**Product brief: tracked bomb disposal robot**

**Who and why**
- Police and army disposal teams need to inspect, move and disrupt suspect devices while the operator stays under cover.
- The robot is a tracked, battery-driven vehicle with a remotely controlled arm and gripper.

**What it must do**
- Lift 15 kg in the gripper at the arm's full reach, straight ahead on level ground. Say what limits apply over the sides.
- Reach at least 2.3 m from the arm's base.
- Grip boxes and pipes up to 140 mm across.
- Work ahead and to both sides without moving the vehicle.
- Climb stairs of 35 degrees with 180 mm risers.
- Drive at 3.5 km/h or more on the flat.
- Work for two hours of mixed duty on a charge.
- Show the operator the way ahead, the way behind, the gripper and an overview of the work.

**Limits**
- Pass a doorway 800 mm clear.
- Length 1,600 mm at most, arm not counted.
- Mass 380 kg at most, ready to work.
- Outdoor use in rain and mud.

**Control and safety**
- Radio control, with a fallback over at least 100 m for when radio is jammed or forbidden.
- All motion stops within 1 s of losing the link.
- An emergency stop on the machine.

**Must fit**
- Teams' existing tools: flange ISO 9409-1-50-4-M6, with a switched electrical lead.
- The response van's 24 V charger.

**Making**
- 30 a year.
- Built by a small special-vehicle workshop. There is no money for stamping dies or injection tools, and a few fitters assemble each machine by hand.

---

**What the loads are**

Three cases size the machine.
- Full reach: 15 kg at 2.65 m is 15 × 9.81 × 2.65 = 390 Nm at the shoulder. With the arm's own weight I estimate 940 Nm.
- Stairs at the brief's 380 kg: 380 × 9.81 × sin 35° = 2,140 N along the slope.
- Tipping, because the doorway keeps the tracks close together.

**1. Getting onto the first stair**

The front road wheel has a radius of 83 mm over the track, so a 180 mm riser meets the track above the axle. The nose must therefore become a ramp.
- Driven flippers outside the tracks lose. At 50 mm wide and 5 mm clear, they take the 701 mm width to 811 mm.
- A fixed ramped nose loses. It would leave the front tipping line 300 mm ahead of the shoulder at all times.
- I hang the undercarriage on four parallel 190 mm swing arms. Two 6 kN screw actuators draw it back 190 mm. The front run of track then leans 22° forward, and the tipping line returns to 490 mm for arm work.

Holding the hull on the leaning arms takes about 255 × 9.81 × tan 33° = 1.6 kN, so the actuators have ample force. The 950 mm between end axles spans three stair edges.

**2. Keeping the track tight and in mesh while it moves**

A horn on each front swing arm pulls the idler out by 23 mm through a turnbuckle link, so the track path keeps its length. A spring tensioner loses because reverse drive would push the idler back.

Drawing the undercarriage back cuts the wrap on the sprocket from 118° to 70°. Sixteen teeth at 22.5° keep three lugs seated; eight would keep only one. At the 160 Nm peak the pull is 160 / 0.099 = 1,616 N, or about 540 N a lug. Seven aramid cords of 6.5 kN fix the belt's length.

**3. Traction**

At 380 kg on the stairs each side needs 2,140 / 2 × 0.099 = 106 Nm. A 1.4 kW motor with a 20:1 head and a 20:44 spur pair gives 110 Nm rated and 160 Nm peak. Its 4,800 rpm becomes 109 rpm, which is 4.1 km/h. Wheels two to five ride in pairs on bogies that swing 6° each way.

**4. Reach without a long parked arm**

A rigid forearm of the same reach would park its wrist about 745 mm ahead of the tracks. A telescope with 700 mm of stroke parks it 47 mm ahead.
- The tubes are hexagonal, so they can't turn in each other.
- At full stroke the two sets of pads stand 186 mm apart. The rear set takes (147 N × 1.68 m + 216 N × 1.07 m) / 0.186 m = 2.6 kN, and the front set about 2.9 kN.
- Bending in the inner tube is 480 Nm / 11,000 mm³ = 44 MPa, low against the 240 MPa yield of 6061-T6.
- A Tr20x4 screw holds without power. Its drive gives 1.5 kN against about 0.7 kN of estimated pad drag.

**5. A drive for each joint**

| Joint | Needed | Rated | Drive |
|---|---|---|---|
| Turret | to be tested | 300 Nm | 116:18 gear, braked gearmotor |
| Shoulder | 940 Nm | 1,000 Nm | 40:1 worm, 300 W |
| Elbow | up to 520 Nm | 600 Nm | 12.5 kN ball screw on a 48 mm least lever |
| Wrist | 145 Nm | 180 Nm | 36:1 worm, 150 W |
| Jaws | 147 N held | 410 N a jaw | 3.2 kN screw |

The needs of shoulder, elbow and wrist are estimates. The jaw figure is 1,600 N × 18 mm / 70 mm. Two jaws hold 147 N from a friction of 147 / (2 × 410) = 0.18; dry rubber gives more, and muddy loads are to be tested.

A linear actuator loses at the shoulder: closed, it is about 400 mm long, and the shoulder stands 188 mm above the deck. A worm box loses at the elbow. Its wheel and motor weigh 10.6 kg and, less the actuator they replace, would use about 50 of the shoulder's spare 60 Nm.

The turret turns on a 340 mm slewing ring. A slip ring on its axis carries power, data and video.

**6. Batteries as ballast**

Over the side, about 266 kg × 9.81 × 0.34 m = 890 Nm rights the machine, and the loaded arm overturns it with about 690 Nm. A lithium pack some 31 kg lighter would take 100 Nm off that margin. I use two sealed 12 V, 80 Ah lead-acid blocks on the hull floor. Each vents its gas outside through its own hose.

**7. A gripper that stays square**

Two 38 mm stainless tubes each carry a finger. A central actuator moves a crosshead, and its push rods swing the fingers. Links keep the jaws parallel from closed to 156 mm. The gripper unbolts at the ISO flange.

**8. Wiring and stopping**

Four drive boards of one layout sit near their motors, so one bus cable runs up the arm. The 12-way bus plugs don't fit the 10-way motor headers. The stop button opens two contactors in series; motor power and the tool lead go dead, and the spring brakes close. A 150 m fibre reel is the fallback link. Its fairlead drops the fibre between the tracks.

**Making 30 a year**
- Hull, lower link, cradle and rear frame: laser-cut 5052 sheet and 6061 pieces, TIG welded. Pivot seats are bored or reamed after welding.
- Gearboxes, saddles and electronics boxes: milled 6061. Pocket corners are rounded for the cutter.
- Swing arms, wheel beams and sprockets: 7075-T6, hard anodised.
- Shafts and pins: mostly 42CrMo4, turned. Worm sets are bought.
- Tracks, tyres and jaw facings: natural rubber in simple two-part press moulds.
- Telescope guides: printed PA12 cages. PTFE pads and chosen shims take up the scatter of the extrusions.
- Bought parts aside, no piece needs a stamping die or an injection tool.

**Assembly and service**
1. Weld and coat the hull. Fit the sprocket shafts, drive cases and electronics tray.
2. Pin the undercarriage under the hull. Add wheels, sprockets and actuators, then tension the tracks.
3. Lay the hull harnesses. Build turret and lower link onto the deck, then lower it onto its dowels.
4. Shim the cradle on the elbow. Clamp in the telescope, then add wrist, gripper and mast.
5. Fit the rear frame and wire the hull through three hatches. Put in the batteries, connect them and the front lamps and camera, then close the lids.

For a new track, draw the undercarriage back, unbolt the idler link and take off the sprocket's outer rim. The shoulder motor comes out downward with the arm in place. Its brake comes out with it, and the worm's 5.7° lead is too steep to be trusted alone, so the arm must first rest on a trestle.

**Check against the brief**
- 15 kg at full reach ahead: to be tested. On estimated weights only 6% is in hand at the shoulder, which shows nothing until the arm is weighed and the 940 Nm worked out anew.
- Over the sides: the righting margin is about 1.3 on level ground, and a cross slope or a jerk can use it up. The controller limits extension there, and also with the undercarriage drawn back. In both cases it keeps the telescope closed under load; over the side that takes (147 + 216) N × 0.7 m = 254 Nm off the 690 and gives a margin of 890 / 436 = 2.0 at 1.95 m reach. Past a cross slope still to be set by test, which a tilt sensor on the main board reports, it blocks all moves but those that bring the arm in or back the vehicle out. With the arm parked ahead it leaves the tracks free, since otherwise a stair taken askew would end the climb.
- Reach 2.3 m: met, 2.65 m.
- Grip 140 mm: met, with 156 mm between the jaws. Square finger forks would stop a pipe over about 137 mm before it centres in the jaws, so their inner front edges have an 8 mm bevel. The bevels stand 72.9 mm from the axis of a centred 140 mm pipe, and so clear it by almost 3 mm.
- Work to both sides: met, the turret turns 185° each way.
- Stairs: to be tested for torque, grip and balance. At 380 kg only 4 Nm of the rated 110 Nm is left for losses in the track, though the peak is 160 Nm. If the losses work out higher, the gearhead needs a lower gear, for which the speed has room.
- Speed: met, 4.1 km/h against 3.5.
- Doorway: met, 701 of 800 mm over the sprocket screws.
- Length: met, about 1,455 of 1,600 mm.
- Mass: 330 kg estimated; to be weighed.
- Two hours: to be tested. An average of 25 A would take 50 Ah. The blocks' 80 Ah normally hold for a 20-hour discharge, so the maker's figure at 25 A must be checked first.
- Views: met with four cameras.
- Radio control: command and video radios are fitted; their range is to be tested.
- Fallback link: met, 150 m against 100.
- Stop on a lost link within 1 s: to be tested. Emergency stop: met, by the button on the right upright.
- Rain and mud: to be tested. Hull, wrist and electronics boxes are sealed; the pivot bushes run open.
- Tool flange: met for some tools; the others wait for a spacer plate. The flange has the standard's four M6 threads and dowel. Tools that centre on its 63 mm rim and, like the gripper, have a way out for the wires that leave the flange at its centre bolt straight on. Tools without that way out, and those with a 31.5 mm centring boss, for which the flange has no recess, go on the plate. It is to be milled from 6061 and come loose with each robot; it isn't in the model yet, and must be drawn before release. A 3 mm collar centres it on the flange, and its front has the same rim and dowel. Its 25 mm are a 31.5 mm recess 6.5 mm deep, 6.5 mm of metal and, behind that, a slot for the wires 14 mm wide and 12 mm deep. Screws 25 mm longer come with it.
- Tool lead: fitted and switched, for 0.8 A through an M12 plug. 24 V charging: fitted, through a two-pin socket and a 20 A fuse. The buyer must still say whether the tools suit that lead, and the van's charger that socket and lead-acid blocks.

**Weak spots still open**
- The cables at shoulder, elbow and wrist bend tighter than their makers like, and are wear parts. Before release they need wider loops or more flexible cable.
- One telescope pad can see 2.9 kN / (40 × 22 mm) = 3.3 MPa, so the pads are wear parts too. PTFE also creeps, so its grade and life have to be worked out.
- Between the tracks the cross shafts clear the ground by only 68 mm, and the wheel beams beside the tracks by 49 mm. Whether the teams' ground allows that is a question to the buyer, not yet answered.

The guard against tipping also holds up the release, until its cross slope has been set by test.

design.py (build123d, millimetres) builds the pieces and their assembly, and ends with product, the parts list, where each made piece names the folder of its shop programs. Its other words: bodies: what moves as one, the first standing still; joins: how the copies of a body hold; joints: a tree, each at 0 in the pose drawn; stops: copies that meet at the end of a range; loops: pins that close a linkage; couples: gears, screws, belts and cables; springs: their two ends; order: each copy with the way it comes from, and how far; show: about six seconds of the product at work; carries: the load of its use; yearly: how many are made in a year; spec: the ratings, loads, sizes and flows of such a product; drives: what moves each axis; tools: tool points with their payload; harnesses: wires and cables with their ends, holds and runs, cut to length. Part 1 of 7:

FILE: design.py
"""Tracked bomb disposal robot with a turret, a telescopic arm and a twin-tube gripper. The front is -X, the left side -Y."""

from collections import defaultdict
from functools import cache
from math import acos, asin, atan2, cos, degrees, dist, hypot, pi, radians, sin, sqrt, tan

from build123d import *


LEFT, RIGHT = -1, 1
SIDES = {LEFT: "left", RIGHT: "right"}
LEAD_IN = 0.5
PRESS = 0.07  # interference of a bush; its bore closes by 0.05
BEARING_FIT = 0.01  # interference of a bearing on its shaft (k6) and in its seat (N7)
HUB_FIT = 0.02  # interference of a keyed pinion, which goes onto its motor's shaft at 180 C
SHRINK_FIT = 0.03  # interference of the sprocket and of its gear, which go onto their shaft at 120 and 160 C
SEAL_FIT = 0.2  # press allowance of a shaft seal, ISO 6194
DOWEL_FIT = 0.01  # a reamer so much under size grips an m6 pin
DOWEL_SLIP = 0.03  # and one so much over size lets a gearbox's lid slide onto it
LID_DOWEL, BOX_DOWEL = (6, 16), (8, 18)  # ISO 2338: diameter and length; half of each stands in the lid
RUNNING = 0.09  # comes off a shaft that runs in a bush
SLIP = 0.04  # comes off a spigot or a keyed seat
PITCH = {3: 0.5, 4: 0.7, 5: 0.8, 6: 1, 8: 1.25, 10: 1.5, 12: 1.75, 16: 2}  # ISO 261
CLEARANCE = {3: 3.4, 4: 4.5, 5: 5.5, 6: 6.6, 8: 9, 10: 11, 12: 13, 16: 16.5}  # ISO 273
CAP_HEAD = {3: 5.5, 4: 7, 5: 8.5, 6: 10, 8: 13, 10: 16, 12: 18}  # ISO 4762
KEYS = {8: (2, 2, 1), 12: (4, 4, 1.8), 14: (5, 5, 2.3), 15: (4, 4, 1.8), 19: (6, 6, 2.8), 30: (8, 7, 3.3)}  # DIN 6885 by shaft, one size down on 15: width, height, depth in the hub
KEY_PLAY = 0.3  # over a key's back
GLAND_D, GLAND_PITCH = 16, 1.5  # M16 x 1.5, EN 60423
GASKET_T, GASKET_SHUT = 2, 1.3

# Hull
HULL_Y, SIDE_T, BELLY_T, BELLY_R = 190, 12, 5, 10
INNER_Y = HULL_Y - SIDE_T
NOSE_X, STEP_X, KEEL_X, TAIL_X = -375, 425, 520, 650
FLOOR_Z, TRANSOM_Z, TAIL_Z, TOP_Z = 116, 340, 405, 450
DECK_T = 12
DECK_Z = TOP_Z + DECK_T
EDGE_Y = HULL_Y - SIDE_T / 2
DECK_SCREW_X = range(-350, 401, 125)
TAIL_SCREW_X = (445, 535, 625)
DECK_DOWEL_X, DOWEL_HOLE = {LEFT: -290, RIGHT: 340}, 6.1
BELLY_PATH = [(NOSE_X, TOP_Z), (NOSE_X, FLOOR_Z), (KEEL_X, FLOOR_Z), (TAIL_X, TRANSOM_Z), (TAIL_X, TAIL_Z)]
NOSE_EYE_Z, LAMP_Y, NECK_D = 355, 115, 20
HATCH_X, HATCH_OPENING, HATCH_SIZE, HATCH_T = (-268, 318), (174, 326), (206, 356), 3
HATCH_SCREWS = [(x, y) for x in (-95, 95) for y in (-141, -47, 47, 141)] + [(0, -170), (0, 170)]
RAIL_Y, RAIL_W, RAIL_H, RAIL_X = 152, 20, 15, (-300, 350)
INNER_Z = FLOOR_Z + BELLY_T
RAIL_Z = INNER_Z + RAIL_H
BATTERY, BATTERY_POLE = (168, 260, 210), (55, 100)  # 12 V 80 Ah AGM block with central degassing, to within 2 mm; its folding handle is left off
BATTERY_FRAME, LINER_W, LINER_SHUT = (184, 276, 6), 4, 3  # the liner takes up the scatter of the case
BATTERY_SEAT = [size + 2 * LINER_SHUT for size in BATTERY[:2]]
STRAP_W, STRAP_T, STRAP_Y, STRAP_END, PAD_T, PAD_SHUT = 40, 2, 136, 161, 10, 7
STRAP_H = BATTERY[2] + PAD_SHUT - RAIL_H
STRAP_PATH = [(-STRAP_END, 0), (-STRAP_Y, 0), (-STRAP_Y, STRAP_H), (STRAP_Y, STRAP_H), (STRAP_Y, 0), (STRAP_END, 0)]
ISOLATOR_AT = (-135, -148)
BREATHER_AT = (0, 432)  # evens out the hull's pressure
GAS_PORT, HOSE, VENT_Z, VENT_L = (55, 50), (6, 4), 428, 16  # each battery's gas rises through a hose to a vent of its own, and never enters the hull
SIDE_HATCH_AT, SIDE_HATCH_OPENING, SIDE_HATCH_SIZE = (-92, 306), (140, 152), (172, 184)  # on the right, to the boards and their fuses
SIDE_HATCH_SCREWS = [(x, z) for x in (-78, 0, 78) for z in (-84, 0, 84) if x or z]
CHARGE_AT, CHARGE_FLAP = (-105, 218), (56, 90)  # across the rear slope, and up it

# Electronics tray
TRAY_X, TRAY_Y, TRAY_T = (-172, 222), 170, 4
TRAY_Z = RAIL_Z + TRAY_T
TRAY_SCREW_X = (-162, 25, 212)
SPACER_H, BOARD_T = 8, 1.6
MAIN_BOARD, MAIN_HOLES, MAIN_AT = (150, 100), [(x, y) for x in (-70, 0, 70) for y in (-45, 45)], (-75, -95)
DRIVE_BOARD, DRIVE_HOLES, DRIVE_AT = (130, 88), [(x, y) for x in (-60, 60) for y in (-39, 39)], (-85, 100)
CHANNEL_FUSES = {"Hull drive board": (10, 10, 10), "Drive board": (15, 2, 15), "Cradle drive board": (2, 2, 15), "Wrist drive board": (10, 3, 2)}  # one layout, fitted in four ways
CONTROLLER, CONTROLLER_HOLES, CONTROLLER_AT = (130, 90, 30), [(x, y) for x in (-58, 58) for y in (-38, 38)], (120, 100)
CONTACTOR_HOLES, CONTACTOR_AT = [(0, -28), (0, 28)], [(45, -110), (115, -110)]
FUSE_HOLES, FUSE_AT = [(0, -45), (0, 45)], (185, -95)
TAP_HOLES, TAP_AT = [(-29, 0), (29, 0)], (78, -15)
LINK_BAR_W, LINK_BAR_T = 16, 3
STAY_PATH, STAY_W, STAY_T, STAY_HOLES = [(-90, 0), (-60, 0), (-60, 118), (-14, 118)], 36, 3, [(-80, -10), (-80, 10)]

# Running gear
TRACK_Y, TRACK_W, BELT_T, CLEAT_H, CLEATS = 294, 110, 8, 10, 38
CLEAT_BASE, CLEAT_TIP, FIRST_LUG = 40, 28, 1.3
CORDS, CORD_PITCH, CORD_T = 7, 15, 2.5  # endless cords in the middle of the belt; the rubber closes between them
WEFT_T, WEFT_EVERY = 1.5, 6  # cross threads at every sixth lug space the cords, and centre them in the mould
LUGS, LUG_W, LUG_H = 2 * CLEATS, 46, 16  # with the undercarriage drawn right back, three still lie in the sprocket
LUG_NOSE_R, LUG_FLANK, LUG_ROOT_R = 12, 20, 2  # the sprocket's gaps have the same flanks, and its tips the roots' radius
WHEEL_D, WHEEL_W, WHEEL_PITCH, RIM_D, RIM_W, WAIST_D = 130, 100, 190, 114, 24, 56
LINING_T = 3  # rubber in the groove that guides the track's lugs
WHEEL_BEARING = (20, 47, 14)  # 6204
AXLE_Z = CLEAT_H + BELT_T + WHEEL_D / 2
WHEEL_X = [-508 + WHEEL_PITCH * k for k in range(6)]
WHEEL_Y = TRACK_Y - WHEEL_W / 2
HUB_Y, HUB_L = WHEEL_Y + 1, WHEEL_W - 2
BOGIE_X = [(WHEEL_X[k] + WHEEL_X[k + 1]) / 2 for k in (1, 3)]
PLATE_T = 15  # beams, bogies and swing arms
BEAM_Y, BOGIE_Y = 208, 226
BEAM_FACE = BEAM_Y + PLATE_T
BOGIE_END_R, BOGIE_SWING = 19, 6
BOGIE_STOP_HEAD, BOGIE_STOP_SHANK, BOGIE_STOP_STUD, BEAM_EAR_R = (28, 17), (17, 12), 20, 21  # a stop stands over each wheel of a bogie
PIVOT_D, BUSH_D, BUSH_FLANGE, SLEEVE_SEAT, SLEEVE_L = 25, 32, 2, 40, 111
ARM_L, ARM_LEAN, ARM_SWING = 190, 27, 60
ARM_Y = HULL_Y + 2.5
SHAFT_X = [WHEEL_X[0], (WHEEL_X[2] + WHEEL_X[3]) / 2, WHEEL_X[5]]
ARM_PIVOTS = [(x + ARM_L * sin(radians(ARM_LEAN)), AXLE_Z + ARM_L * cos(radians(ARM_LEAN))) for x in SHAFT_X[:2]]
IDLER, IDLER_SLOPE = (-418, 370), 33
IDLER_TRAVEL = (-16, 44)  # the horn uses 23 of it, and the turnbuckle closes before the slider meets the slot's end
BRACKET_T = 20
BRACKET_OUTLINE = [(-500, 387), (-317, 269), (-190, 208), (-185, 255), (-300, 402), (-400, 402), (-467, 437)]
BRACKET_SCREWS = [(-335, 378), (-290, 355), (-250, 295), (-210, 245)]
TONGUE_L, TONGUE_W, SLIDER_W, KEEPER_T, SLIDE_PLAY = 44, 24, 36, 8, 0.2
KEEPER_SCREWS = [(-15, 0), (15, 0)]
TAIL_PIN, TAIL_TONGUE = 190, (40, 16)  # the slider's second tongue, where its link pulls
HORN_R, HORN_ANGLE = 50, -6  # the front swing arm's horn; with these sizes the track's path keeps its length to 0.5 mm
ROD_END_D, ROD_END_W, BALL_D, BALL_W = 28, 10.5, 19, 14  # M10, ISO 12240-4 series K
WASHER = (20, 10.5, 2)  # M10, ISO 7089
BALL_Y = BEAM_FACE + WASHER[2]
EYE_D, EYE_W, MOTOR_OFFSET, ROD_D = 20, 30, 66, 28  # screw actuators
GEOMETRY_BASE, GEOMETRY_EYE, GEOMETRY_TUBE, GEOMETRY_ROD = (358, 196), (-500, 176), 570, 560
POST_FLANGE_D, POST_CIRCLE, POST_FOOT = 84, 62, 14
FLAT_L = 20  # spanner flats
HULL_GLAND = (20, 345)

# Traction drive
SPROCKET, SPROCKET_D = (535, 303), 190
SPROCKET_TEETH, TOOTH_ROOT_D, TOOTH_GAP_R, RIM_SPIGOT = 16, 154, 13, 6
RING_D, RING_BORE, RING_T, RING_CIRCLE = 178, 144, 3, 161
SPROCKET_HUB = (36, 80)
DRIVE_SHAFT_D, DRIVE_BEARING, DRIVE_COLLAR_D = 30, (30, 55, 13), 38  # 6006
CARTRIDGE_D, CARTRIDGE_L, CARTRIDGE_CIRCLE, OUTER_BEARING = 70, 98, 92, 76
GEAR_MODULE, GEAR_TEETH, PINION_TEETH, GEAR_W, GEAR_HUB = 2.5, 44, 20, 25, 30
DRIVE_CENTRES = GEAR_MODULE * (GEAR_TEETH + PINION_TEETH) / 2
CASE_DEPTH, CASE_FLOOR, CASE_SCREW_R, CASE_SCREW_ANGLES, CASE_DOWEL_ANGLES = 50, 10, 66, (80, 150, 210, 280), (120, 240)
MOTOR_BEARINGS = {LEFT: 160, RIGHT: 245}  # where each motor lies round its sprocket

# Bought gearmotors: diameter, length, pilot, bolt circle, screw, shaft, shaft length
TRACTION_MOTOR = (95, 210, 50, 70, 6, 19, 45)
SLEW_MOTOR = (80, 200, 50, 70, 6, 19, 33)
SHOULDER_MOTOR = (70, 215, 38, 56, 5, 19, 48)
TELESCOPE_MOTOR = (63, 170, 22, 36, 4, 8, 24)
WRIST_MOTOR, WRIST_BRAKE = (42, 135, 22, 34, 4, 12, 25), (36, 25)
MAST_MOTOR = (42, 108, 22, 34, 4, 12, 64)

# Turret
FOOT_D, FOOT_Z, FOOT_TOP, FOOT_ROOF = 296, DECK_Z + 2, 508, 16
SPIGOT_D, DECK_BORE, DECK_LIP, BASE_BORE = 282, 290, 286, 240
REGISTER_H, PILOT_D, PILOT_H = 2, 246, 3  # the deck centres the slewing ring, and its inner ring the turret and the gear
SLEW_D, SLEW_RACE, SLEW_BORE, SLEW_H, SLEW_STEP = 340, 292, 242, 28, 2
SLEW_INNER_CIRCLE, SLEW_OUTER_CIRCLE, SLEW_BOLTS = 260, 320, 12
SLEW_TEETH, SLEW_PINION_TEETH, SLEW_GEAR_W = 116, 18, 20
SLEW_CENTRES = GEAR_MODULE * (SLEW_TEETH + SLEW_PINION_TEETH) / 2
SLEW_Z, REGISTER_D = TOP_Z + REGISTER_H, SLEW_D + 0.1
BASE_Z = SLEW_Z - SLEW_STEP
SLEW_GEAR_Z = BASE_Z - SLEW_H - SLEW_GEAR_W
SLEW_MOTOR_Z, SLEW_BRACKET_SCREWS, SLEW_DOWELS = 388, [(214, -30), (214, 30)], [(212, -13), (212, 13)]
FOOT_NOTCH_W, FOOT_NOTCH_H = 18, 10
ROOF_Z = FOOT_TOP - FOOT_ROOF
SLIP_RING_D, SLIP_RING_L, SLIP_RING_SCREWS, SLIP_RING_PEGS = 64, 222, [(0, -40), (0, 40)], [(-22, -10), (-22, 10)]
HANGER_PATH, HANGER_W, HANGER_T = [(-80, 0), (-40, 0), (-40, -170)], 92, 4  # board bracket under the turret
HANGER_SCREWS, HANGER_BOARD_Z = [(-72, -30), (-72, 6)], -98
CHEEK_Y, CHEEK_DEPTH, CHEEK_X, CHEEK_TOP, CHEEK_R, CHEEK_WALL = 58, 40, 92, 110, 80, 8
CHEEK_SCREW_X, CHEEK_SCREW_Y, CHEEK_WAY, CHEEK_WAY_D, CHEEK_FLOOR = (-50, 50), 76, (-18, -75), 22, 16
POD_X, POD_Z, POD_SCREW_Z, POD_WAY_Z, POD_LID_T = -142, (-102, 118), (-80, 15), -55, 2
POD_WAY_D = 24  # the cables pass from the cheek to the pod below the link's hub

# Shoulder; sizes from the shoulder axis
SHOULDER, LINK_L, LINK_LEAN = (-18, 650), 670, 9
SEAT_Z = FOOT_TOP - SHOULDER[1]
SHOULDER_WORM = (4, 40, 40)  # normal module, worm's pitch diameter, wheel's teeth
BOX_R, BOX_X, BOX_Y, BOX_TOP, BOX_WALL = 101, (-75, 138), 42, 80, 12
BOX_ROOM = BOX_Y - BOX_WALL
BOX_LID_SCREWS = [(0, 94), (-66, 66), (-94, 0), (-64, -72), (0, -105), (58, -85), (132, -66), (132, 66), (58, 73)]
BOX_LID_DOWELS = [(-87, 35), (30, -102)]
BOX_FEET = [(x, y) for x in (-55, 50) for y in (-16, 28)]
SHOULDER_D, SHOULDER_HEX, HUB_HEX, SHOULDER_BUSH_D, SHOULDER_END = 35, 36, 30, 45, 75
THRUST_BEARING, THRUST_Z, WORM_CAP_SCREWS = (25, 52, 16.25), 50, [(x, y) for x in (-24, 24) for y in (-22, 22)]  # 30205
MOTOR_PLATE_T, MOTOR_PLATE_SCREWS = 8, [(-16, -48), (-16, 48)]
ENCODER_D, ENCODER_T, ENCODER_SCREWS = 62, 11, [(-26, 0), (26, 0)]
MAGNET, MAGNET_GAP = (6, 3), 1  # each encoder reads its magnet through its counterbored face
HOLDER_STEM, HOLDER_HEAD, HOLDER_ROOM = (6, 8), (10, 6), 18

# Lower link; X across it, Z along it
LINK_Y, LINK_T = 55, 10
LINK_ROOM = LINK_Y - LINK_T
LINK_FOOT_R, LINK_HEAD_R = 65, 40
LINK_BACK = [(88, 110), (62, 610)]
LINK_SLOTS, LINK_SLOT = [(8, 500), (8, 385)], (85, 22)
HUB_D, HUB_CIRCLE, HUB_FLANGE = 52, 84, 10
WEB_T, FRONT_WEB = 6, (95, 640)
BACK_WEB, BACK_WEB_T, BACK_WEB_SCREW_Z = (45, 185), 3, (55, 115, 175)
COVER_Z, COVER_W, COVER_H, COVER_SCREWS = (130, 400), 86, 22, [(y, z) for y in (-30, 30) for z in (140, 390)]
ELBOW_BASE, ELBOW_LEVER, ELBOW_LEVER_ANGLE, ELBOW_TUBE, ELBOW_ROD = (30, 165), 100, 8, 385, 335
ELBOW_D, ELBOW_BUSH_D, ELBOW_FLANGE, ELBOW_SPIGOT = 30, 38, 1.5, 44
FIT_SHIM, ELBOW_PLAY = 1, 0.1  # what goes into the welded cradle has a shim on each side, chosen from 0.3 to 1.7 to suit the gap as coated

# Cradle and forearm; X to the rear from the elbow, Z up
FOREARM_RISE, TUBE_Z, WRIST_X, STROKE = 5, 150, -530, 700
CRADLE_Y, CRADLE_T = 68, 10
CRADLE_ROOM = CRADLE_Y - CRADLE_T
SADDLE_Y = CRADLE_ROOM - FIT_SHIM
ELBOW_BOSS_Y = CRADLE_ROOM - ELBOW_FLANGE - FIT_SHIM - ELBOW_PLAY
CRADLE_WAY, CRADLE_CLIP = (200, 54), (222, -10)
HOOD_X, HOOD_Z, LIP_Z = (-50, 215), 80, 28
HOOD_SCREW_Z = (-30, 30)
HOOD_CLEAT_X, HOOD_CLEAT_W, HOOD_CLEAT_T = 117, 32, 2
HOOD_CLEAT_PATH, HOOD_CLEAT_SCREWS = [(-2, -14), (-2, 0), (36, 0)], [(-8, 24), (8, 24)]  # from the hood's left edge
CRADLE_OUTLINE = [(HOOD_X[0], -50), (120, -45), (585, 40), (585, 58), (560, 70), (560, 135), (HOOD_X[1], 135), (HOOD_X[1], HOOD_Z), (HOOD_X[0], HOOD_Z)]
CRADLE_NOTCH = (282, 405), (-30, 36)  # where the drive box shows
SADDLE_X, SADDLE_T, SADDLE_DROP, SADDLE_SCREW_Z, SADDLE_BOLT_Y = (235, 530), 30, 62, (-50, -32), 48
OUTER_AF, OUTER_WALL, OUTER_X = 70, 4, (-330, 605)
INNER_AF, INNER_BORE, INNER_X = 52, 42, (-395, 602)
TUBE_CORNER = 1.3  # flat on each corner of the extrusions
GUIDE_PLAY, FRONT_GUIDE_L, REAR_GUIDE_L, GUIDE_END = 1, 66, 76, 3  # the guides are loose cages for the wear pads
WEAR_PAD, SHIM_T = (40, 22, 3.4), 1.5  # the shims are chosen to leave 0.1 of play on each flat
GUIDE_FLANGE, WIPER_T, WIPER_SKIRT, WIPER_LIP, WIPER_GRIP = 4, 2, 14, 3, 0.3  # the lip presses so far into each flat
DRAIN_D, DRAIN_X = 5.5, (-255, 600)  # under each end of the outer tube, whichever is the lower
COLLAR_X, COLLAR_L, COLLAR_Y = -277, 30, 54
LEAD_NUT_X, LEAD_NUT_L, LEAD_NUT_SCREW_X = 522, 40, (535, 549)
GEAR_CASE_X, GEAR_CASE_L, GEAR_CASE_Y, GEAR_ROOM, GEAR_LID_T = 580, 70, 54, 48, 15
SCREW_MODULE, SCREW_TEETH, SCREW_GEAR_W, SCREW_GEAR_X = 1.25, (72, 45, 18), 10, 52
IDLER_Z = SCREW_MODULE * (SCREW_TEETH[0] + SCREW_TEETH[1]) / 2
CAN_Z = IDLER_Z + SCREW_MODULE * (SCREW_TEETH[1] + SCREW_TEETH[2]) / 2
SCREW_BEARING, SCREW_MOTOR_X, SOCKET_SCREWS = (15, 35, 11), 40, [(13, -9), (13, 9)]  # 6202
SCREW_SEAL, SCREW_LAND, SCREW_RUN_OUT = (20, 30, 5), 14, (15, 6)  # the seal runs on a plain land behind the thread
TAIL_CAP, TAIL_CAP_L, TAIL_CAP_END = 96, 49, 6
TAIL_SCREWS, GEAR_LID_SCREWS = [(y, z) for y in (-40, 40) for z in (-40, 40)], [(-36, 130), (36, 130)]
GEAR_LID_DOWELS = [(-43, 60), (43, 60)]
CAN_D, CAN_BORE, CAN_L, CAN_RING_L, CAN_SPIGOT, CAN_CIRCLE = 92, 86, 182, 38, 14, 76
COIL_AT, COIL_R, COIL_CABLE, COIL_PITCH, COIL_TURNS, COIL_END_L = (88, 192), 18, 12, 32, 22, 30
COIL_GAP, COIL_PINCH, COIL_EARS = 32, (-16, 15), 14  # room for the gland ahead of the coil; its end clamps' screw, and their width there
GUIDE_ROD_D, GUIDE_ROD_L, GUIDE_ROD_STUD, GUIDE_TUBE_D, GUIDE_TUBE_X = 10, 900, 16, 16, (-244, 604)
COIL_BRACKET_SCREWS = [(15.5, 23), (15.5, 61)]

# Drive boxes
DRIVE_BOX, DRIVE_BOX_ROOM, DRIVE_BOX_FLOOR, LID_T = (150, 2 * SADDLE_Y, 66), (138, 96), 5, 3
DRIVE_LID_SCREWS = [(x, y) for x in (-66, 0, 66) for y in (-52.5, 52.5)]
GLAND_Z, GLAND_Y = 50, (-34.5, -11.5, 11.5, 34.5)
CRADLE_BOX_AT, CRADLE_BOX_SCREWS = (355, 78), [(-45, 14), (45, 14)]
WRIST_BOX_AT, WRIST_BOX_SCREWS = (147, 42), [(-40, -20), (-40, 20), (20, 0)]

# Camera mast; Z along it
MAST_AT, MAST_Y, MAST_RISE = (468, 90), -96, 11
MAST_D, MAST_WALL, MAST_Z, MAST_PIN_Z, KNUCKLE, KNUCKLE_L = 40, 3, (24, 290), 44, 52, 60
STUB_D, STUB_L, STUB_FLANGE, KNUCKLE_SET_Z = 22, 16, (46, 5), 10
PAN_D, PAN_L, PAN_SCREWS = 50, 70, [(0, MAST_Z[1] - back) for back in (10, 35)]
PAN_SPIGOT = 45
MAST_CAMERA, WRIST_CAMERA = (140, 74, 62), (58, 120, 92)  # housings: two sizes across the view, and depth
CAMERA_WALL, CAMERA_BACK, WINDOW_D = 8, 5, 36
CAMERA_SCREWS = [(-12, -12), (12, 12)]
VISOR_PATH, VISOR_T, VISOR_SCREWS = [(-70, 0), (-30, 0), (66, 22)], 3, [(-55, -22), (-55, 22)]

# Wrist; sizes from the wrist axis
WRIST_DROP, STEM_OFFSET, STEM_ROLL = 34, 25, 7
WRIST_WORM = (2.5, 30, 36)
WRIST_Y, WRIST_ROOM, WRIST_R, WRIST_TOP = 44, 26, 56, 104
WRIST_FRONT, WRIST_LID_X, NECK_X = -50, 58, (92, 190)
WRIST_LID_SCREWS = [(-40, 94), (4, 94), (48, 94), (48, -46), (-40, -44)]
WRIST_LID_DOWELS = [(-18, 94), (34, -49)]
WORM_BEARING, WORM_BEARING_X, WRIST_CAP_CIRCLE = (12, 37, 12), 32, 48  # 7301
WRIST_BEARING, WRIST_SEAL, WRIST_HEX, YOKE_HEX = (20, 42, 12), (20, 30, 5), 22, 17  # 6004
RING_ENCODER_SCREWS, RING_ENCODER_WAY = [(-28, 0), (0, -28)], (36, -16)
NECK_SCREWS, NECK_FLOOR, NECK_BOLT_X = [(y, z) for y in (-34, 34) for z in (-42, 92)], 8, 165
HANK_AT, TOOL_TIE_X, TOOL_PLUG_AT = (78, -25), 155, (183, -30, -76)  # the tool lead, coiled up under the wrist
LID_RECESS, LID_RECESS_H, RECESS_SCREWS = ((-12, 52), (54, 82)), 4, [(x, 68) for x in (0, 20, 40)]
TOP_PLATE_T, TOP_PLATE_LIP, TOP_PLATE_SCREW_X = 3, 2, ((-25, 70), (115, 170))  # its screws in the housing, and in the neck
YOKE_Y, YOKE_T, YOKE_L, YOKE_H, ROLL_PLATE_T, YOKE_SCREWS = 46, 10, 132, 84, 12, (-30, 0, 30)

# Gripper; Z along the stem from the wrist axis, X up
ROLL_D, ROLL_HUB_D, ROLL_CIRCLE, FLANGE_Z = 90, 54, 66, 205
FLANGE_D, FLANGE_CIRCLE = 63, 50  # ISO 9409-1-50-4-M6
BLOCK_Z, BLOCK_W, BLOCK_H, BLOCK_PIN_Z = (202, 250), 190, 72, 234
STEM_Y, STEM_D, STEM_BORE, STEM_Z = 65, 38, 33, (215, 655)
CROSS_Z, CROSS_T, STEM_YOKE, STEM_YOKE_BOLT_Y = 424, 15, (60, 208, 26), 94
PUSH_Y, PUSH_D, PUSH_SLOT = 72, 16, 17
FINGER_AT, FINGER_L, FINGER_T, FINGER_BOW, FINGER_LEAN, FINGER_SWING = (54, 690), 70, 8, 9.5, 6, 34
FINGER_LINK, FINGER_LINK_Y = (12, 3), 20  # each finger and its two links are a parallelogram
FORK_D, FORK_END, FORK_SPIGOT, FORK_SLOT, FORK_FLAT_L = 44, 701, 25, 34, 22
FORK_BEVEL = 8  # a 140 mm pipe clears it when centred in the jaws
JAW_STROKE = (PUSH_Y - FINGER_AT[0]) * tan(radians(FINGER_SWING))
PAD_W, PAD_Y, PAD_Z = 32, -13, (-15, 21)  # from the finger's tip
FACING_T, FACING_VEE = 8, (26, 4)
JAW_SCREWS = [(0, -30), (0, 30)]
WRIST_CAMERA_AT, CAMERA_KNOB_Z = (101, 258), 78
PERCH_T, PERCH_W, PERCH_FOOT, PERCH_SEAT = 4, 80, [(-30, 226), (30, 226)], [(-30, 300), (30, 300)]
PERCH_PATH = [(216, BLOCK_H / 2), (246, BLOCK_H / 2), (270, WRIST_CAMERA_AT[0] - WRIST_CAMERA[0] / 2 - PERCH_T), (320, WRIST_CAMERA_AT[0] - WRIST_CAMERA[0] / 2 - PERCH_T)]

# Rear frame
FRAME_T = 8
FRAME_Z = TAIL_Z + FRAME_T
UPRIGHT, UPRIGHT_WALL, UPRIGHT_X, UPRIGHT_Y, UPRIGHT_LEAN = (80, 30), 4, 592, 160, 17
RADIO_X, RADIO_Y, RADIO_Z, RADIO_WALL = (703, 772), 270, (785, 865), 10
UPRIGHT_H = RADIO_Z[0] - FRAME_T - FRAME_Z
RADIO_SCREWS, RADIO_WAY_X = [(x, y) for x in (718, 755) for y in (-115, 115)], 724
RADIO_LID_SCREWS = [(y, z) for y in (-220, -75, 75, 220) for z in (790, 860)]
RADIO_UNIT_Y, RADIO_UNIT_SCREWS = 85, [(0, -42), (0, 42)]
RADIO_PANEL_Y, RADIO_PANEL, RADIO_PANEL_SCREWS = -185, (64, 140, 2), [(u, v) for u in (-20, 20) for v in (-62, 62)]
FRAME_RIB_X, FRAME_RIB_H = 732, 30
ANTENNA_X, ANTENNA_Y, ANTENNA_TIPS = 736, 246, {LEFT: 1180, RIGHT: 1275}
BEACON_Y = 200
REEL_Z, REEL_D, REEL_W = 510, 165, 260
REEL_ACCESS_D = 15
STOP_Z = 500
POLE_AT, FAIRLEAD_AT, FAIRLEAD_D, FAIRLEAD_H = (672, 205), (819, 112), 80, 50  # the tether falls between the tracks
FAIRLEAD_SCREWS = [(x, FAIRLEAD_AT[1]) for x in (610, 638)]
FAIRLEAD_BORE, FIBRE_R, FAIRLEAD_SPIGOT, FAIRLEAD_CIRCLE = 14, 30, 58, 69  # its mouths have the fibre's least radius
POLE_D, POLE_L, POLE_LEAN = 20, 350, 7


# ---- Patterns and features that many pieces share

FACING = {"+Z": (0, 0, 0), "-Z": (180, 0, 0), "+Y": (-90, 0, 0), "-Y": (90, 0, 0), "+X": (0, 90, 0), "-X": (0, -90, 0)}
OUTWARD = {LEFT: "-Y", RIGHT: "+Y"}
ABOVE, BELOW = (Align.CENTER, Align.CENTER, Align.MIN), (Align.CENTER, Align.CENTER, Align.MAX)


def polar(r, angle, centre=(0, 0)):
    return centre[0] + r * cos(radians(angle)), centre[1] + r * sin(radians(angle))


def heading(a, b):
    return degrees(atan2(b[1] - a[1], b[0] - a[0]))


def bolt_circle(d, count, start=0, centre=(0, 0)):
    return [polar(d / 2, start + 360 * k / count, centre) for k in range(count)]


def around(centre, points):
    return [(centre[0] + u, centre[1] + v) for u, v in points]


def spots(face, level, points=((0, 0),)):
    """Places on a face that looks along an axis; each point gives the other two coordinates. Their Z points out of the face."""
    k = "XYZ".index(face[1])
    return [Location((*p[:k], level, *p[k:]), FACING[face]) for p in points]


def spot(face, level, point=(0, 0)):
    return spots(face, level, [point])[0]


def side_plane(y):
    """A plane with the coordinates X and Z; it faces -Y."""
    return Plane.XZ.offset(-y)


def block(xs, ys, zs, mode=Mode.ADD):
    with Locations((xs[0], ys[0], zs[0])):
        Box(xs[1] - xs[0], ys[1] - ys[0], zs[1] - zs[0], align=Align.MIN, mode=mode)


def panel(us, vs, r=0, mode=Mode.ADD):
    with Locations(((us[0] + us[1]) / 2, (vs[0] + vs[1]) / 2)):
        if r:
            RectangleRounded(us[1] - us[0], vs[1] - vs[0], r, mode=mode)
        else:
            Rectangle(us[1] - us[0], vs[1] - vs[0], mode=mode)


def discs(points, d, mode=Mode.ADD):
    with Locations(*points):
        Circle(d / 2, mode=mode)


def lever(a, ra, b, rb, mode=Mode.ADD):
    """Two circles and the tangents between them."""
    way, spread = heading(a, b), degrees(acos((ra - rb) / dist(a, b)))
    Polygon(polar(ra, way - spread, a), polar(rb, way - spread, b), polar(rb, way + spread, b), polar(ra, way + spread, a), align=None, mode=mode)
    discs([a], 2 * ra, mode)
    discs([b], 2 * rb, mode)


def corners_near(sketch, *points):
    return [min(sketch.vertices(), key=lambda v: dist((v.X, v.Y), p)) for p in points]


def bosses(places, d, height):
    with Locations(*places):
        Cylinder(d / 2, height, align=ABOVE)


def holes(places, d, depth):
    with Locations(*places):
        Cylinder(d / 2, depth, align=BELOW, mode=Mode.SUBTRACT)


def sinks(places, d, mouth):
    with Locations(*places):
        Cone(d / 2, mouth / 2, (mouth - d) / 2, align=BELOW, mode=Mode.SUBTRACT)


def seats(places, d, depth):
    """Fitted bores with a lead-in."""
    holes(places, d, depth)
    sinks(places, d, d + 2 * LEAD_IN)


def seat_d(bearing):
    return bearing[1] - BEARING_FIT


def dowel_seats(places, pin=LID_DOWEL):
    seats(places, pin[0] - DOWEL_FIT, pin[1] / 2 + 1)


def dowel_holes(places, pin=LID_DOWEL):
    seats(places, pin[0] + DOWEL_SLIP, pin[1] / 2 + 1)


def passages(places, size, depth):
    holes(places, CLEARANCE[size], depth)


def countersunk(places, size, depth):
    passages(places, size, depth)
    sinks(places, CLEARANCE[size], 2.24 * size)  # ISO 10642


def counterbored(places, size, depth, head):
    passages(places, size, depth)
    holes(places, CAP_HEAD[size] + 1, head)


def tapped(places, size, depth, through=False):
    """Threads at their major diameter; a blind one is drilled three pitches deeper."""
    holes(places, size, depth)
    if not through:
        holes(places, size - PITCH[size], depth + 3 * PITCH[size])


def spanner_flats(across, z, length=FLAT_L):
    for side in SIDES:
        block(sorted((side * across / 2, side * across)), (-across, across), (z - length / 2, z + length / 2), Mode.SUBTRACT)


def holder_seat(at, sunk=0):
    """The seat of an encoder's magnet holder in a shaft's end."""
    if sunk:
        holes([at], HOLDER_ROOM, sunk)
    holes([at], HOLDER_STEM[0] + 0.1, sunk + HOLDER_STEM[1] + 1)


def keyway(bore, z0, z1):
    width, _, depth = KEYS[bore]
    block((0, bore / 2 + depth), (-width / 2, width / 2), (z0, z1), Mode.SUBTRACT)


def twin_keyways(bore, z0, z1):
    width, _, depth = KEYS[bore]
    block((-bore / 2 - depth, bore / 2 + depth), (-width / 2, width / 2), (z0, z1), Mode.SUBTRACT)


def key_shape(shaft, z, length, grow=0):
    """A round-ended key on the +X side of a shaft along Z."""
    width, height, depth = KEYS[shaft]
    top = shaft / 2 + depth - KEY_PLAY
    with BuildPart(mode=Mode.PRIVATE) as key:
        with BuildSketch(Plane.YZ.offset(top - height)):
            with Locations((0, z)):
                SlotOverall(length + grow, width, rotation=90)
        extrude(amount=height)
    return key.part


def half_section(steps, bores=(), start=0):
    """Half the section of a turned piece along Z. Steps and bores are (diameter, length) from the start; outside corners get a lead-in."""
    def stairs(rows):
        z, points = start, []
        for d, length in rows:
            points += [(d / 2, z), (d / 2, z + length)]
            z += length
        return points

    outline = stairs(steps) + stairs(bores or [(0, sum(length for _, length in steps))])[::-1]
    broken = []
    for a, b, c in zip(outline[-1:] + outline, outline, outline[1:] + outline[:1]):
        outside = (b[0] - a[0]) * (c[1] - b[1]) > (b[1] - a[1]) * (c[0] - b[0])
        if outside and b[0] and min(dist(a, b), dist(b, c)) >= 3 * LEAD_IN:
            broken += [polar(LEAD_IN, heading(b, a), b), polar(LEAD_IN, heading(b, c), b)]
        else:
            broken.append(b)
    return Face(Wire.make_polygon([(r, 0, z) for r, z in broken]))


def hexagon(across, z=0, corner=0):
    """A hexagon with corners on X; corner takes so much off each of them."""
    points = bolt_circle(across / cos(pi / 6), 6)
    if corner:
        points = [polar(2 * corner, heading(p, q), p) for k, p in enumerate(points) for q in (points[k - 1], points[(k + 1) % 6])]
    return Face(Wire.make_polygon([(*p, z) for p in points]))


def hexagon_socket(across, plane):
    """The milled pocket for a hexagonal tube."""
    face = hexagon(across + 0.2)
    return plane * face.fillet_2d(6.5, face.vertices())


def gear_outline(module, teeth, z=0, backlash=0.06, pressure=20):
    """Involute teeth, the first on +X; backlash is this wheel's share, in modules."""
    pitch = module * teeth / 2
    base, tip, root = pitch * cos(radians(pressure)), pitch + module, pitch - 1.25 * module
    involute = lambda r: degrees(tan(acos(base / r)) - acos(base / r)) if r > base else 0
    half = lambda r: degrees((pi / 2 - backlash) / teeth) + involute(pitch) - involute(r)
    low = max(base, root)
    edges = []
    for k in range(teeth):
        middle = 360 * k / teeth
        point = lambda r, hand, turn=0: (*polar(r, middle + turn + hand * half(r)), z)
        for hand in (-1, 1):
            edges.append(Edge.make_three_point_arc(point(low, hand), point((low + tip) / 2, hand), point(tip, hand)))
            if low > root:
                edges.append(Edge.make_line(point(root, hand), point(low, hand)))
        edges.append(Edge.make_three_point_arc(point(tip, -1), point(tip, 0), point(tip, 1)))
        edges.append(Edge.make_three_point_arc(point(root, 1), point(root, 0, 180 / teeth), point(root, -1, 360 / teeth)))
    return Face(Wire(edges))


def worm_sizes(module, d, teeth):
    """Lead angle, lead, the wheel's pitch diameter and the centre distance of a single-start worm pair."""
    angle = degrees(asin(module / d))
    axial = module / cos(radians(angle))
    return angle, pi * axial, axial * teeth, (d + axial * teeth) / 2


def worm_groove(module):
    """Depth of the groove, and its width at the root."""
    return 2.2 * module, round(0.76 * module, 1)


def worm_thread(pair, length):
    """Cuts the right-hand groove of a worm about Z; at Z = 0 it faces +X."""
    module, d, _ = pair
    lead, (depth, root) = worm_sizes(*pair)[1], worm_groove(module)
    inner, outer = d / 2 + module - depth, d / 2 + module + 0.5
    wide = root + 2 * (outer - inner) * tan(radians(20))
    section = Face(Wire.make_polygon([(inner, 0, -root / 2), (outer, 0, -wide / 2), (outer, 0, wide / 2), (inner, 0, root / 2)]))
    turn = Solid.sweep(section, Wire([Edge.make_helix(lead, lead, d / 2)]), is_frenet=True)
    turns = int(length / 2 / lead + 1.5)
    for k in range(-turns, turns):
        add(turn.moved(Pos(0, 0, k * lead)), mode=Mode.SUBTRACT)


def worm_gap(pair, z):
    """The gap that the worm's hob leaves in its wheel, on +X and so far off the middle plane."""
    module, d, _ = pair
    _, lead, wheel_d, centres = worm_sizes(*pair)
    root, top = centres - sqrt((d / 2 + 1.2 * module) ** 2 - z * z), wheel_d / 2 + 1.5 * module

    def flank(r, hand):
        angles = []
        for x in (root + (r - root) * k / 40 for k in range(41)):
            thread = lead / 4 + 0.02 * module + (d / 2 - hypot(centres - x, z)) * tan(radians(20)) + hand * lead * atan2(z, centres - x) / (2 * pi)
            y = sqrt(abs(r * r - x * x))
            angles.append(2 * thread / wheel_d + abs(atan2(y, x) - 2 * y / wheel_d))
        return (*polar(r, hand * degrees(max(angles))), z)

    left, right = ([flank(root + (top - root) * k / 6, hand) for k in range(7)] for hand in (-1, 1))
    return Wire([Edge.make_spline(left), Edge.make_line(left[-1], right[-1]), Edge.make_spline(right[::-1]), Edge.make_line(right[0], left[0])])


def bent_section(path, t, r, plane):
    """The section of a bent sheet: the path is one of its faces, and the metal lies to the left."""
    def face_line(offset):
        edges, last = [], polar(offset, heading(*path[:2]) + 90, path[0])
        first = last
        for a, b, c in zip(path, path[1:], path[2:]):
            way = heading(a, b)
            turn = (heading(b, c) - way + 180) % 360 - 180
            radius = r + t if turn > 0 else -r
            centre = polar(radius, way + 90, polar(-radius * tan(radians(turn / 2)), way, b))
            arc = [polar(radius - offset, way - 90 + turn * f, centre) for f in (0, 0.5, 1)]
            edges += [Edge.make_line(last, arc[0]), Edge.make_three_point_arc(*arc)]
            last = arc[2]
        end = polar(offset, heading(*path[-2:]) + 90, path[-1])
        return edges + [Edge.make_line(last, end)], first, end

    (near, a0, a1), (far, b0, b1) = face_line(0), face_line(t)
    return plane * Face(Wire(near + far + [Edge.make_line(a0, b0), Edge.make_line(a1, b1)]))


def gasket(size, r, room, room_r, screws):
    """It lies between a box and its lid, which M4 screws hold."""
    with BuildPart() as sheet:
        with BuildSketch():
            RectangleRounded(*size, r)
            RectangleRounded(*room, room_r, mode=Mode.SUBTRACT)
        extrude(amount=GASKET_T)
        passages(spots("+Z", GASKET_T, screws), 4, GASKET_T)
    return sheet.part


def motor_screws(motor, centre=(0, 0)):
    return bolt_circle(motor[3], 4, 45, centre)


def motor_seat(motor, face, level, centre, wall):
    """The pilot bore and countersunk screw holes for a gearmotor that stands behind a wall."""
    holes(spots(face, level, [centre]), motor[2], wall)
    countersunk(spots(face, level, motor_screws(motor, centre)), motor[4], wall)


SHOULDER_CENTRES, WRIST_CENTRES = worm_sizes(*SHOULDER_WORM)[3], worm_sizes(*WRIST_WORM)[3]
ELBOW_EYE = polar(ELBOW_LEVER, ELBOW_LEVER_ANGLE)
FINGER_TIP = polar(FINGER_L, 90 - FINGER_LEAN, FINGER_AT)
HORN, SLIDER_PIN = polar(HORN_R, HORN_ANGLE, ARM_PIVOTS[0]), polar(TAIL_PIN, -IDLER_SLOPE, IDLER)


# ---- Hull

POST_SCREWS = bolt_circle(POST_CIRCLE, 4, 45)


def hull_side(side):
    face = -SIDE_T / 2
    with BuildPart() as plate:
        with BuildSketch(Plane.XZ):
            Polygon(*BELLY_PATH, (STEP_X, TAIL_Z), (STEP_X, TOP_Z), align=None)
            lever(ARM_PIVOTS[0], 30, (NOSE_X + 30, ARM_PIVOTS[0][1] - 20), 65)
            if side == RIGHT:
                with Locations(SIDE_HATCH_AT):
                    RectangleRounded(*SIDE_HATCH_OPENING, 8, mode=Mode.SUBTRACT)
        extrude(amount=SIDE_T / 2, both=True)
        holes(spots("-Y", face, [SPROCKET]), CARTRIDGE_D, SIDE_T)
        passages(spots("-Y", face, ARM_PIVOTS), 16, SIDE_T)
        passages(spots("-Y", face, around(GEOMETRY_BASE, POST_SCREWS)), 10, SIDE_T)
        tapped(spots("-Y", face, bolt_circle(CARTRIDGE_CIRCLE, 6, 0, SPROCKET) + BRACKET_SCREWS), 8, SIDE_T, through=True)
        passages(spots("-Y", face, [polar(CASE_SCREW_R, MOTOR_BEARINGS[side] + a, SPROCKET) for a in CASE_SCREW_ANGLES]), 6, SIDE_T)
        dowel_holes(spots(OUTWARD[-side], side * face, [polar(CASE_SCREW_R, MOTOR_BEARINGS[side] + a, SPROCKET) for a in CASE_DOWEL_ANGLES]))
        tapped(spots("-Y", face, [HULL_GLAND]), GLAND_D, SIDE_T, through=True)
        tapped(spots("+Z", TOP_Z, [(x, 0) for x in DECK_SCREW_X]) + spots("+Z", TAIL_Z, [(x, 0) for x in TAIL_SCREW_X]), 6, 16)
        seats(spots("+Z", TOP_Z, [(DECK_DOWEL_X[side], 0)]), 6 - DOWEL_FIT, 11)
        if side == RIGHT:
            tapped(spots("-Y", face, around(SIDE_HATCH_AT, SIDE_HATCH_SCREWS)), 6, SIDE_T, through=True)
    return plate.part


def make_left_hull_side():
    return hull_side(LEFT)


def make_right_hull_side():
    return hull_side(RIGHT)


CHARGE_SEAT = Pos(KEEL_X, 0, FLOOR_Z) * Rot(0, 90 - heading(*BELLY_PATH[2:4]), 0) * spot("+X", 0, CHARGE_AT)
VENT_SEATS = [spot("-X", NOSE_X, (GAS_PORT[1], VENT_Z)), spot("+X", STEP_X, (-GAS_PORT[1], VENT_Z))]


def make_belly():
    with BuildPart() as belly:
        extrude(bent_section(BELLY_PATH, BELLY_T, BELLY_R, Plane.XZ), INNER_Y, both=True)
        holes(spots("-X", NOSE_X, [(y, NOSE_EYE_Z) for y in (-LAMP_Y, 0, LAMP_Y)]) + [CHARGE_SEAT], NECK_D + 0.5, BELLY_T)
        tapped(VENT_SEATS[:1], GLAND_D, BELLY_T, through=True)
    return belly.part


def make_bulkhead():
    with BuildPart() as bulkhead:
        block((-SIDE_T, 0), (-INNER_Y, INNER_Y), (TAIL_Z - 5, TOP_Z))
        tapped([spot("+X", 0, BREATHER_AT), Pos(-STEP_X, 0, 0) * VENT_SEATS[1]], GLAND_D, SIDE_T, through=True)
    return bulkhead.part


def make_floor_rail():
    with BuildPart() as rail:
        block(RAIL_X, (-RAIL_W / 2, RAIL_W / 2), (0, RAIL_H))
        tapped(spots("+Z", RAIL_H, [(x, 0) for x in HATCH_X + TRAY_SCREW_X]), 6, RAIL_H, through=True)
    return rail.part


DECK_SCREWS = [(x, side * EDGE_Y) for x in DECK_SCREW_X for side in SIDES]
DECK_DOWELS = [(DECK_DOWEL_X[side], side * EDGE_Y) for side in SIDES]
SLEW_OUTER_BOLTS = bolt_circle(SLEW_OUTER_CIRCLE, SLEW_BOLTS, 15)

SLEW_INNER_BOLTS = [p for p in bolt_circle(SLEW_INNER_CIRCLE, SLEW_BOLTS) if abs(p[1]) > BOX_Y]
SLEW_GEAR_BOLTS = bolt_circle(SLEW_INNER_CIRCLE, 6, 15)


def make_deck():
    with BuildPart() as deck:
        with BuildSketch():
            panel((NOSE_X, STEP_X), (-HULL_Y, HULL_Y), 3)
            Circle(DECK_LIP / 2, mode=Mode.SUBTRACT)
            with Locations(*[(x, 0) for x in HATCH_X]):
                RectangleRounded(*HATCH_OPENING, 8, mode=Mode.SUBTRACT)
        extrude(amount=DECK_T)
        seats(spots("-Z", 0), REGISTER_D, REGISTER_H)
        seats(spots("-Z", REGISTER_H), DECK_BORE, DECK_SEAL_H)
        seats(spots("-Z", 0, DECK_DOWELS + SLEW_DOWELS), DOWEL_HOLE, DECK_T)
        passages(spots("+Z", DECK_T, DECK_SCREWS), 6, DECK_T)
        countersunk(spots("+Z", DECK_T, SLEW_OUTER_BOLTS + SLEW_BRACKET_SCREWS), 8, DECK_T)
        tapped(spots("+Z", DECK_T, [(x + u, v) for x in HATCH_X for u, v in HATCH_SCREWS]), 6, DECK_T, through=True)
        holes(spots("+Z", DECK_T, [ISOLATOR_AT]), NECK_D + 0.5, DECK_T)
    return deck.part


def hatch_plate(size, screws, t, opening=None):
    with BuildPart() as hatch:
        with BuildSketch():
            RectangleRounded(*size, 10)
            if opening:
                RectangleRounded(*opening, 8, mode=Mode.SUBTRACT)
        extrude(amount=t)
        passages(spots("+Z", t, screws), 6, t)
    return hatch.part


def make_hatch():
    return hatch_plate(HATCH_SIZE, HATCH_SCREWS, HATCH_T)


def make_hatch_gasket():
    return hatch_plate(HATCH_SIZE, HATCH_SCREWS, GASKET_T, HATCH_OPENING)


def make_side_hatch():
    return hatch_plate(SIDE_HATCH_SIZE, SIDE_HATCH_SCREWS, HATCH_T)


def make_side_hatch_gasket():
    return hatch_plate(SIDE_HATCH_SIZE, SIDE_HATCH_SCREWS, GASKET_T, SIDE_HATCH_OPENING)


def make_battery_frame():
    with BuildPart() as frame:
        with BuildSketch():
            RectangleRounded(*BATTERY_FRAME[:2], 8)
            RectangleRounded(*BATTERY_SEAT, 6, mode=Mode.SUBTRACT)
        extrude(amount=BATTERY_FRAME[2])
    return frame.part


def make_battery_liner():
    with BuildPart() as liner:
        with BuildSketch():
            RectangleRounded(*BATTERY_SEAT, 6)
            RectangleRounded(*(size - 2 * LINER_W for size in BATTERY_SEAT), 7, mode=Mode.SUBTRACT)
        extrude(amount=BATTERY_FRAME[2])
    return liner.part


def make_battery_strap():
    with BuildPart() as strap:
        extrude(bent_section(STRAP_PATH, STRAP_T, STRAP_T, Plane.YZ), STRAP_W / 2, both=True)
        passages(spots("+Z", STRAP_T, [(0, -RAIL_Y), (0, RAIL_Y)]), 6, STRAP_T)
    return strap.part


def make_battery_pad():
    with BuildPart() as pad:
        Box(STRAP_W, BATTERY[1] - 20, PAD_T, align=ABOVE)
    return pad.part


def make_tray():
    with BuildPart() as tray:
        with BuildSketch():
            panel(TRAY_X, (-TRAY_Y, TRAY_Y), 6)
        extrude(amount=TRAY_T)
        passages(spots("+Z", TRAY_T, [(x, side * RAIL_Y) for x in TRAY_SCREW_X for side in SIDES]), 6, TRAY_T)
        tapped(spots("+Z", TRAY_T, around(MAIN_AT, MAIN_HOLES) + around(DRIVE_AT, DRIVE_HOLES)), 3, TRAY_T, through=True)
        feet = around(CONTROLLER_AT, CONTROLLER_HOLES) + around(FUSE_AT, FUSE_HOLES) + around(TAP_AT, TAP_HOLES) + STAY_HOLES + [p for at in CONTACTOR_AT for p in around(at, CONTACTOR_HOLES)]
        tapped(spots("+Z", TRAY_T, feet), 4, TRAY_T, through=True)
    return tray.part


def link_studs():
    return [around(at, CONTACTOR_STUDS)[1 - k] for k, at in enumerate(CONTACTOR_AT)]


def make_link_bar():
    """It joins the two contactors in series."""
    with BuildPart() as bar:
        with BuildSketch():
            lever(link_studs()[0], LINK_BAR_W / 2, link_studs()[1], LINK_BAR_W / 2)
        extrude(amount=LINK_BAR_T)
        passages(spots("+Z", LINK_BAR_T, link_studs()), 6, LINK_BAR_T)
    return bar.part


def make_slip_ring_stay():
    with BuildPart() as stay:
        extrude(bent_section(STAY_PATH, STAY_T, STAY_T + 1, Plane.XZ), STAY_W / 2, both=True)
        passages(spots("+Z", STAY_T, STAY_HOLES), 4, STAY_T)
        passages(spots("+Z", STAY_PATH[-1][1] + STAY_T, SLIP_RING_PEGS), 5, STAY_T)
    return stay.part


# ---- Running gear


def belt_line(offset):
    """The belt's path round the wheels, so far outside its inner face."""
    wheels = [((WHEEL_X[0], AXLE_Z), WHEEL_D), ((WHEEL_X[5], AXLE_Z), WHEEL_D), (SPROCKET, SPROCKET_D), (IDLER, WHEEL_D)]
    wheels = [(centre, d / 2 + offset) for centre, d in wheels]
    pairs = list(zip(wheels, wheels[1:] + wheels[:1]))
    leaves = [heading(a, b) - degrees(acos((ra - rb) / dist(a, b))) for (a, ra), (b, rb) in pairs]
    edges = []
    for k, ((a, ra), (b, rb)) in enumerate(pairs):
        wrap = (leaves[(k + 1) % 4] - leaves[k]) % 360
        edges.append(Edge.make_line(polar(ra, leaves[k], a), polar(rb, leaves[k], b)))
        edges.append(Edge.make_three_point_arc(*[polar(rb, leaves[k] + wrap * f, b) for f in (0, 0.5, 1)]))
    return Wire(edges)


def belt_stations():
    """The lugs' places on the belt's cords; their Y points inward. Every second one has a cleat behind it."""
    cords = belt_line(BELT_T / 2)
    shares = [(k + FIRST_LUG) / LUGS % 1 for k in range(LUGS)]
    return [Location(cords.position_at(s), heading((0, 0), tuple(cords.tangent_at(s)))) for s in shares]


def lug_profile(r, foot, tip):
    """A lug, or the sprocket's gap for it: straight flanks from Y = foot to a round nose at Y = tip."""
    x, y = polar(r, LUG_FLANK, (0, tip - r))
    wide = x + (y - foot) * tan(radians(LUG_FLANK))
    flanks = Wire.make_polygon([(-x, y), (-wide, foot), (wide, foot), (x, y)], close=False)
    return Face(Wire([*flanks.edges(), Edge.make_three_point_arc((x, y), (0, tip), (-x, y))]))


def make_track_cords():
    """They carry the track's pull, and keep its length and the pitch of its lugs."""
    with BuildPart() as cords:
        with BuildSketch(*[side_plane(CORD_PITCH * (k - (CORDS - 1) / 2)) for k in range(CORDS)]):
            add(Face(belt_line((BELT_T + CORD_T) / 2)))
            add(Face(belt_line((BELT_T - CORD_T) / 2)), mode=Mode.SUBTRACT)
        extrude(amount=CORD_T / 2, both=True)
        with BuildSketch(Plane.XZ):
            with Locations(*belt_stations()[::WEFT_EVERY]):
                Rectangle(WEFT_T, WEFT_T)
        extrude(amount=TRACK_W / 2, both=True)
    return cords.part


def make_track():
    half, inside, cords = BELT_T / 2, belt_line(0), make_track_cords()
    with BuildPart() as track:
        with BuildSketch(Plane.XZ):
            add(Face(belt_line(BELT_T)))
            with Locations(*belt_stations()[1::2]):
                Polygon((-CLEAT_BASE / 2, 0), (-CLEAT_TIP / 2, -half - CLEAT_H), (CLEAT_TIP / 2, -half - CLEAT_H), (CLEAT_BASE / 2, 0), align=None)
            add(Face(inside), mode=Mode.SUBTRACT)
        extrude(amount=TRACK_W / 2, both=True)
        with BuildSketch(Plane.XZ) as lugs:
            add(Face(belt_line(half)))
            add(Face(inside), mode=Mode.SUBTRACT)
            with Locations(*belt_stations()):
                add(lug_profile(LUG_NOSE_R, half - 1, half + LUG_H))
            fillet(lugs.vertices(Select.LAST).filter_by(lambda v: inside.distance_to(v) < 0.01), LUG_ROOT_R)
        extrude(amount=LUG_W / 2, both=True)
        add(cords, mode=Mode.SUBTRACT)
    return track.part


WHEEL_STEPS = [(RIM_D, RIM_W - LINING_T), (WAIST_D, WHEEL_W - 2 * (RIM_W - LINING_T)), (RIM_D, RIM_W - LINING_T)]


def make_road_wheel():
    seat, width = seat_d(WHEEL_BEARING), WHEEL_BEARING[2]
    with BuildPart() as wheel:
        revolve(half_section(WHEEL_STEPS, [(seat, width + 1), (42, HUB_L - 2 * width), (seat, width + 1)]), Axis.Z)
    return wheel.part


def make_tyre():
    with BuildPart() as tyre:
        revolve(half_section([(WHEEL_D, RIM_W), (WAIST_D + 2 * LINING_T, WHEEL_W - 2 * RIM_W), (WHEEL_D, RIM_W)], [(WAIST_D - 4, WHEEL_W)]), Axis.Z)
        revolve(half_section(WHEEL_STEPS), Axis.Z, mode=Mode.SUBTRACT)
    return tyre.part


def sleeve(d, bore, length):
    with BuildPart() as tube:
        with BuildSketch():
            Circle(d / 2)
            Circle(bore / 2, mode=Mode.SUBTRACT)
        extrude(amount=length)
    return tube.part


def make_wheel_spacer():
    return sleeve(25, 21, HUB_L - 2 * WHEEL_BEARING[2])


def stud(length, size=16):
    """A threaded stud with its relief."""
    return [(size, length - 3), (size - 1.5 * PITCH[size], 3)]


def stub_axle(size, stud_length, collars, flats):
    steps = [*collars, (WHEEL_BEARING[0] + BEARING_FIT, HUB_L - LEAD_IN)]
    with BuildPart() as axle:
        revolve(half_section([*stud(stud_length, size), *steps], start=-stud_length), Axis.Z)
        tapped(spots("+Z", sum(length for _, length in steps)), 6, 14)
        spanner_flats(*flats)
    return axle.part


END_STUD, BOGIE_STUD, PIN_STUD = 32, 15, 32
END_FLATS, BOGIE_FLATS, PIN_FLATS, CROSS_FLATS = (30, 9, 13), (17, 60, FLAT_L), (22, 60, FLAT_L), (27, 0, FLAT_L)  # across, place and length


def make_end_axle():
    return stub_axle(16, END_STUD, [(36, HUB_Y - BEAM_FACE - 4), (28, 4)], END_FLATS)


def make_bogie_axle():
    return stub_axle(12, BOGIE_STUD, [(28, HUB_Y - BOGIE_Y - PLATE_T)], BOGIE_FLATS)
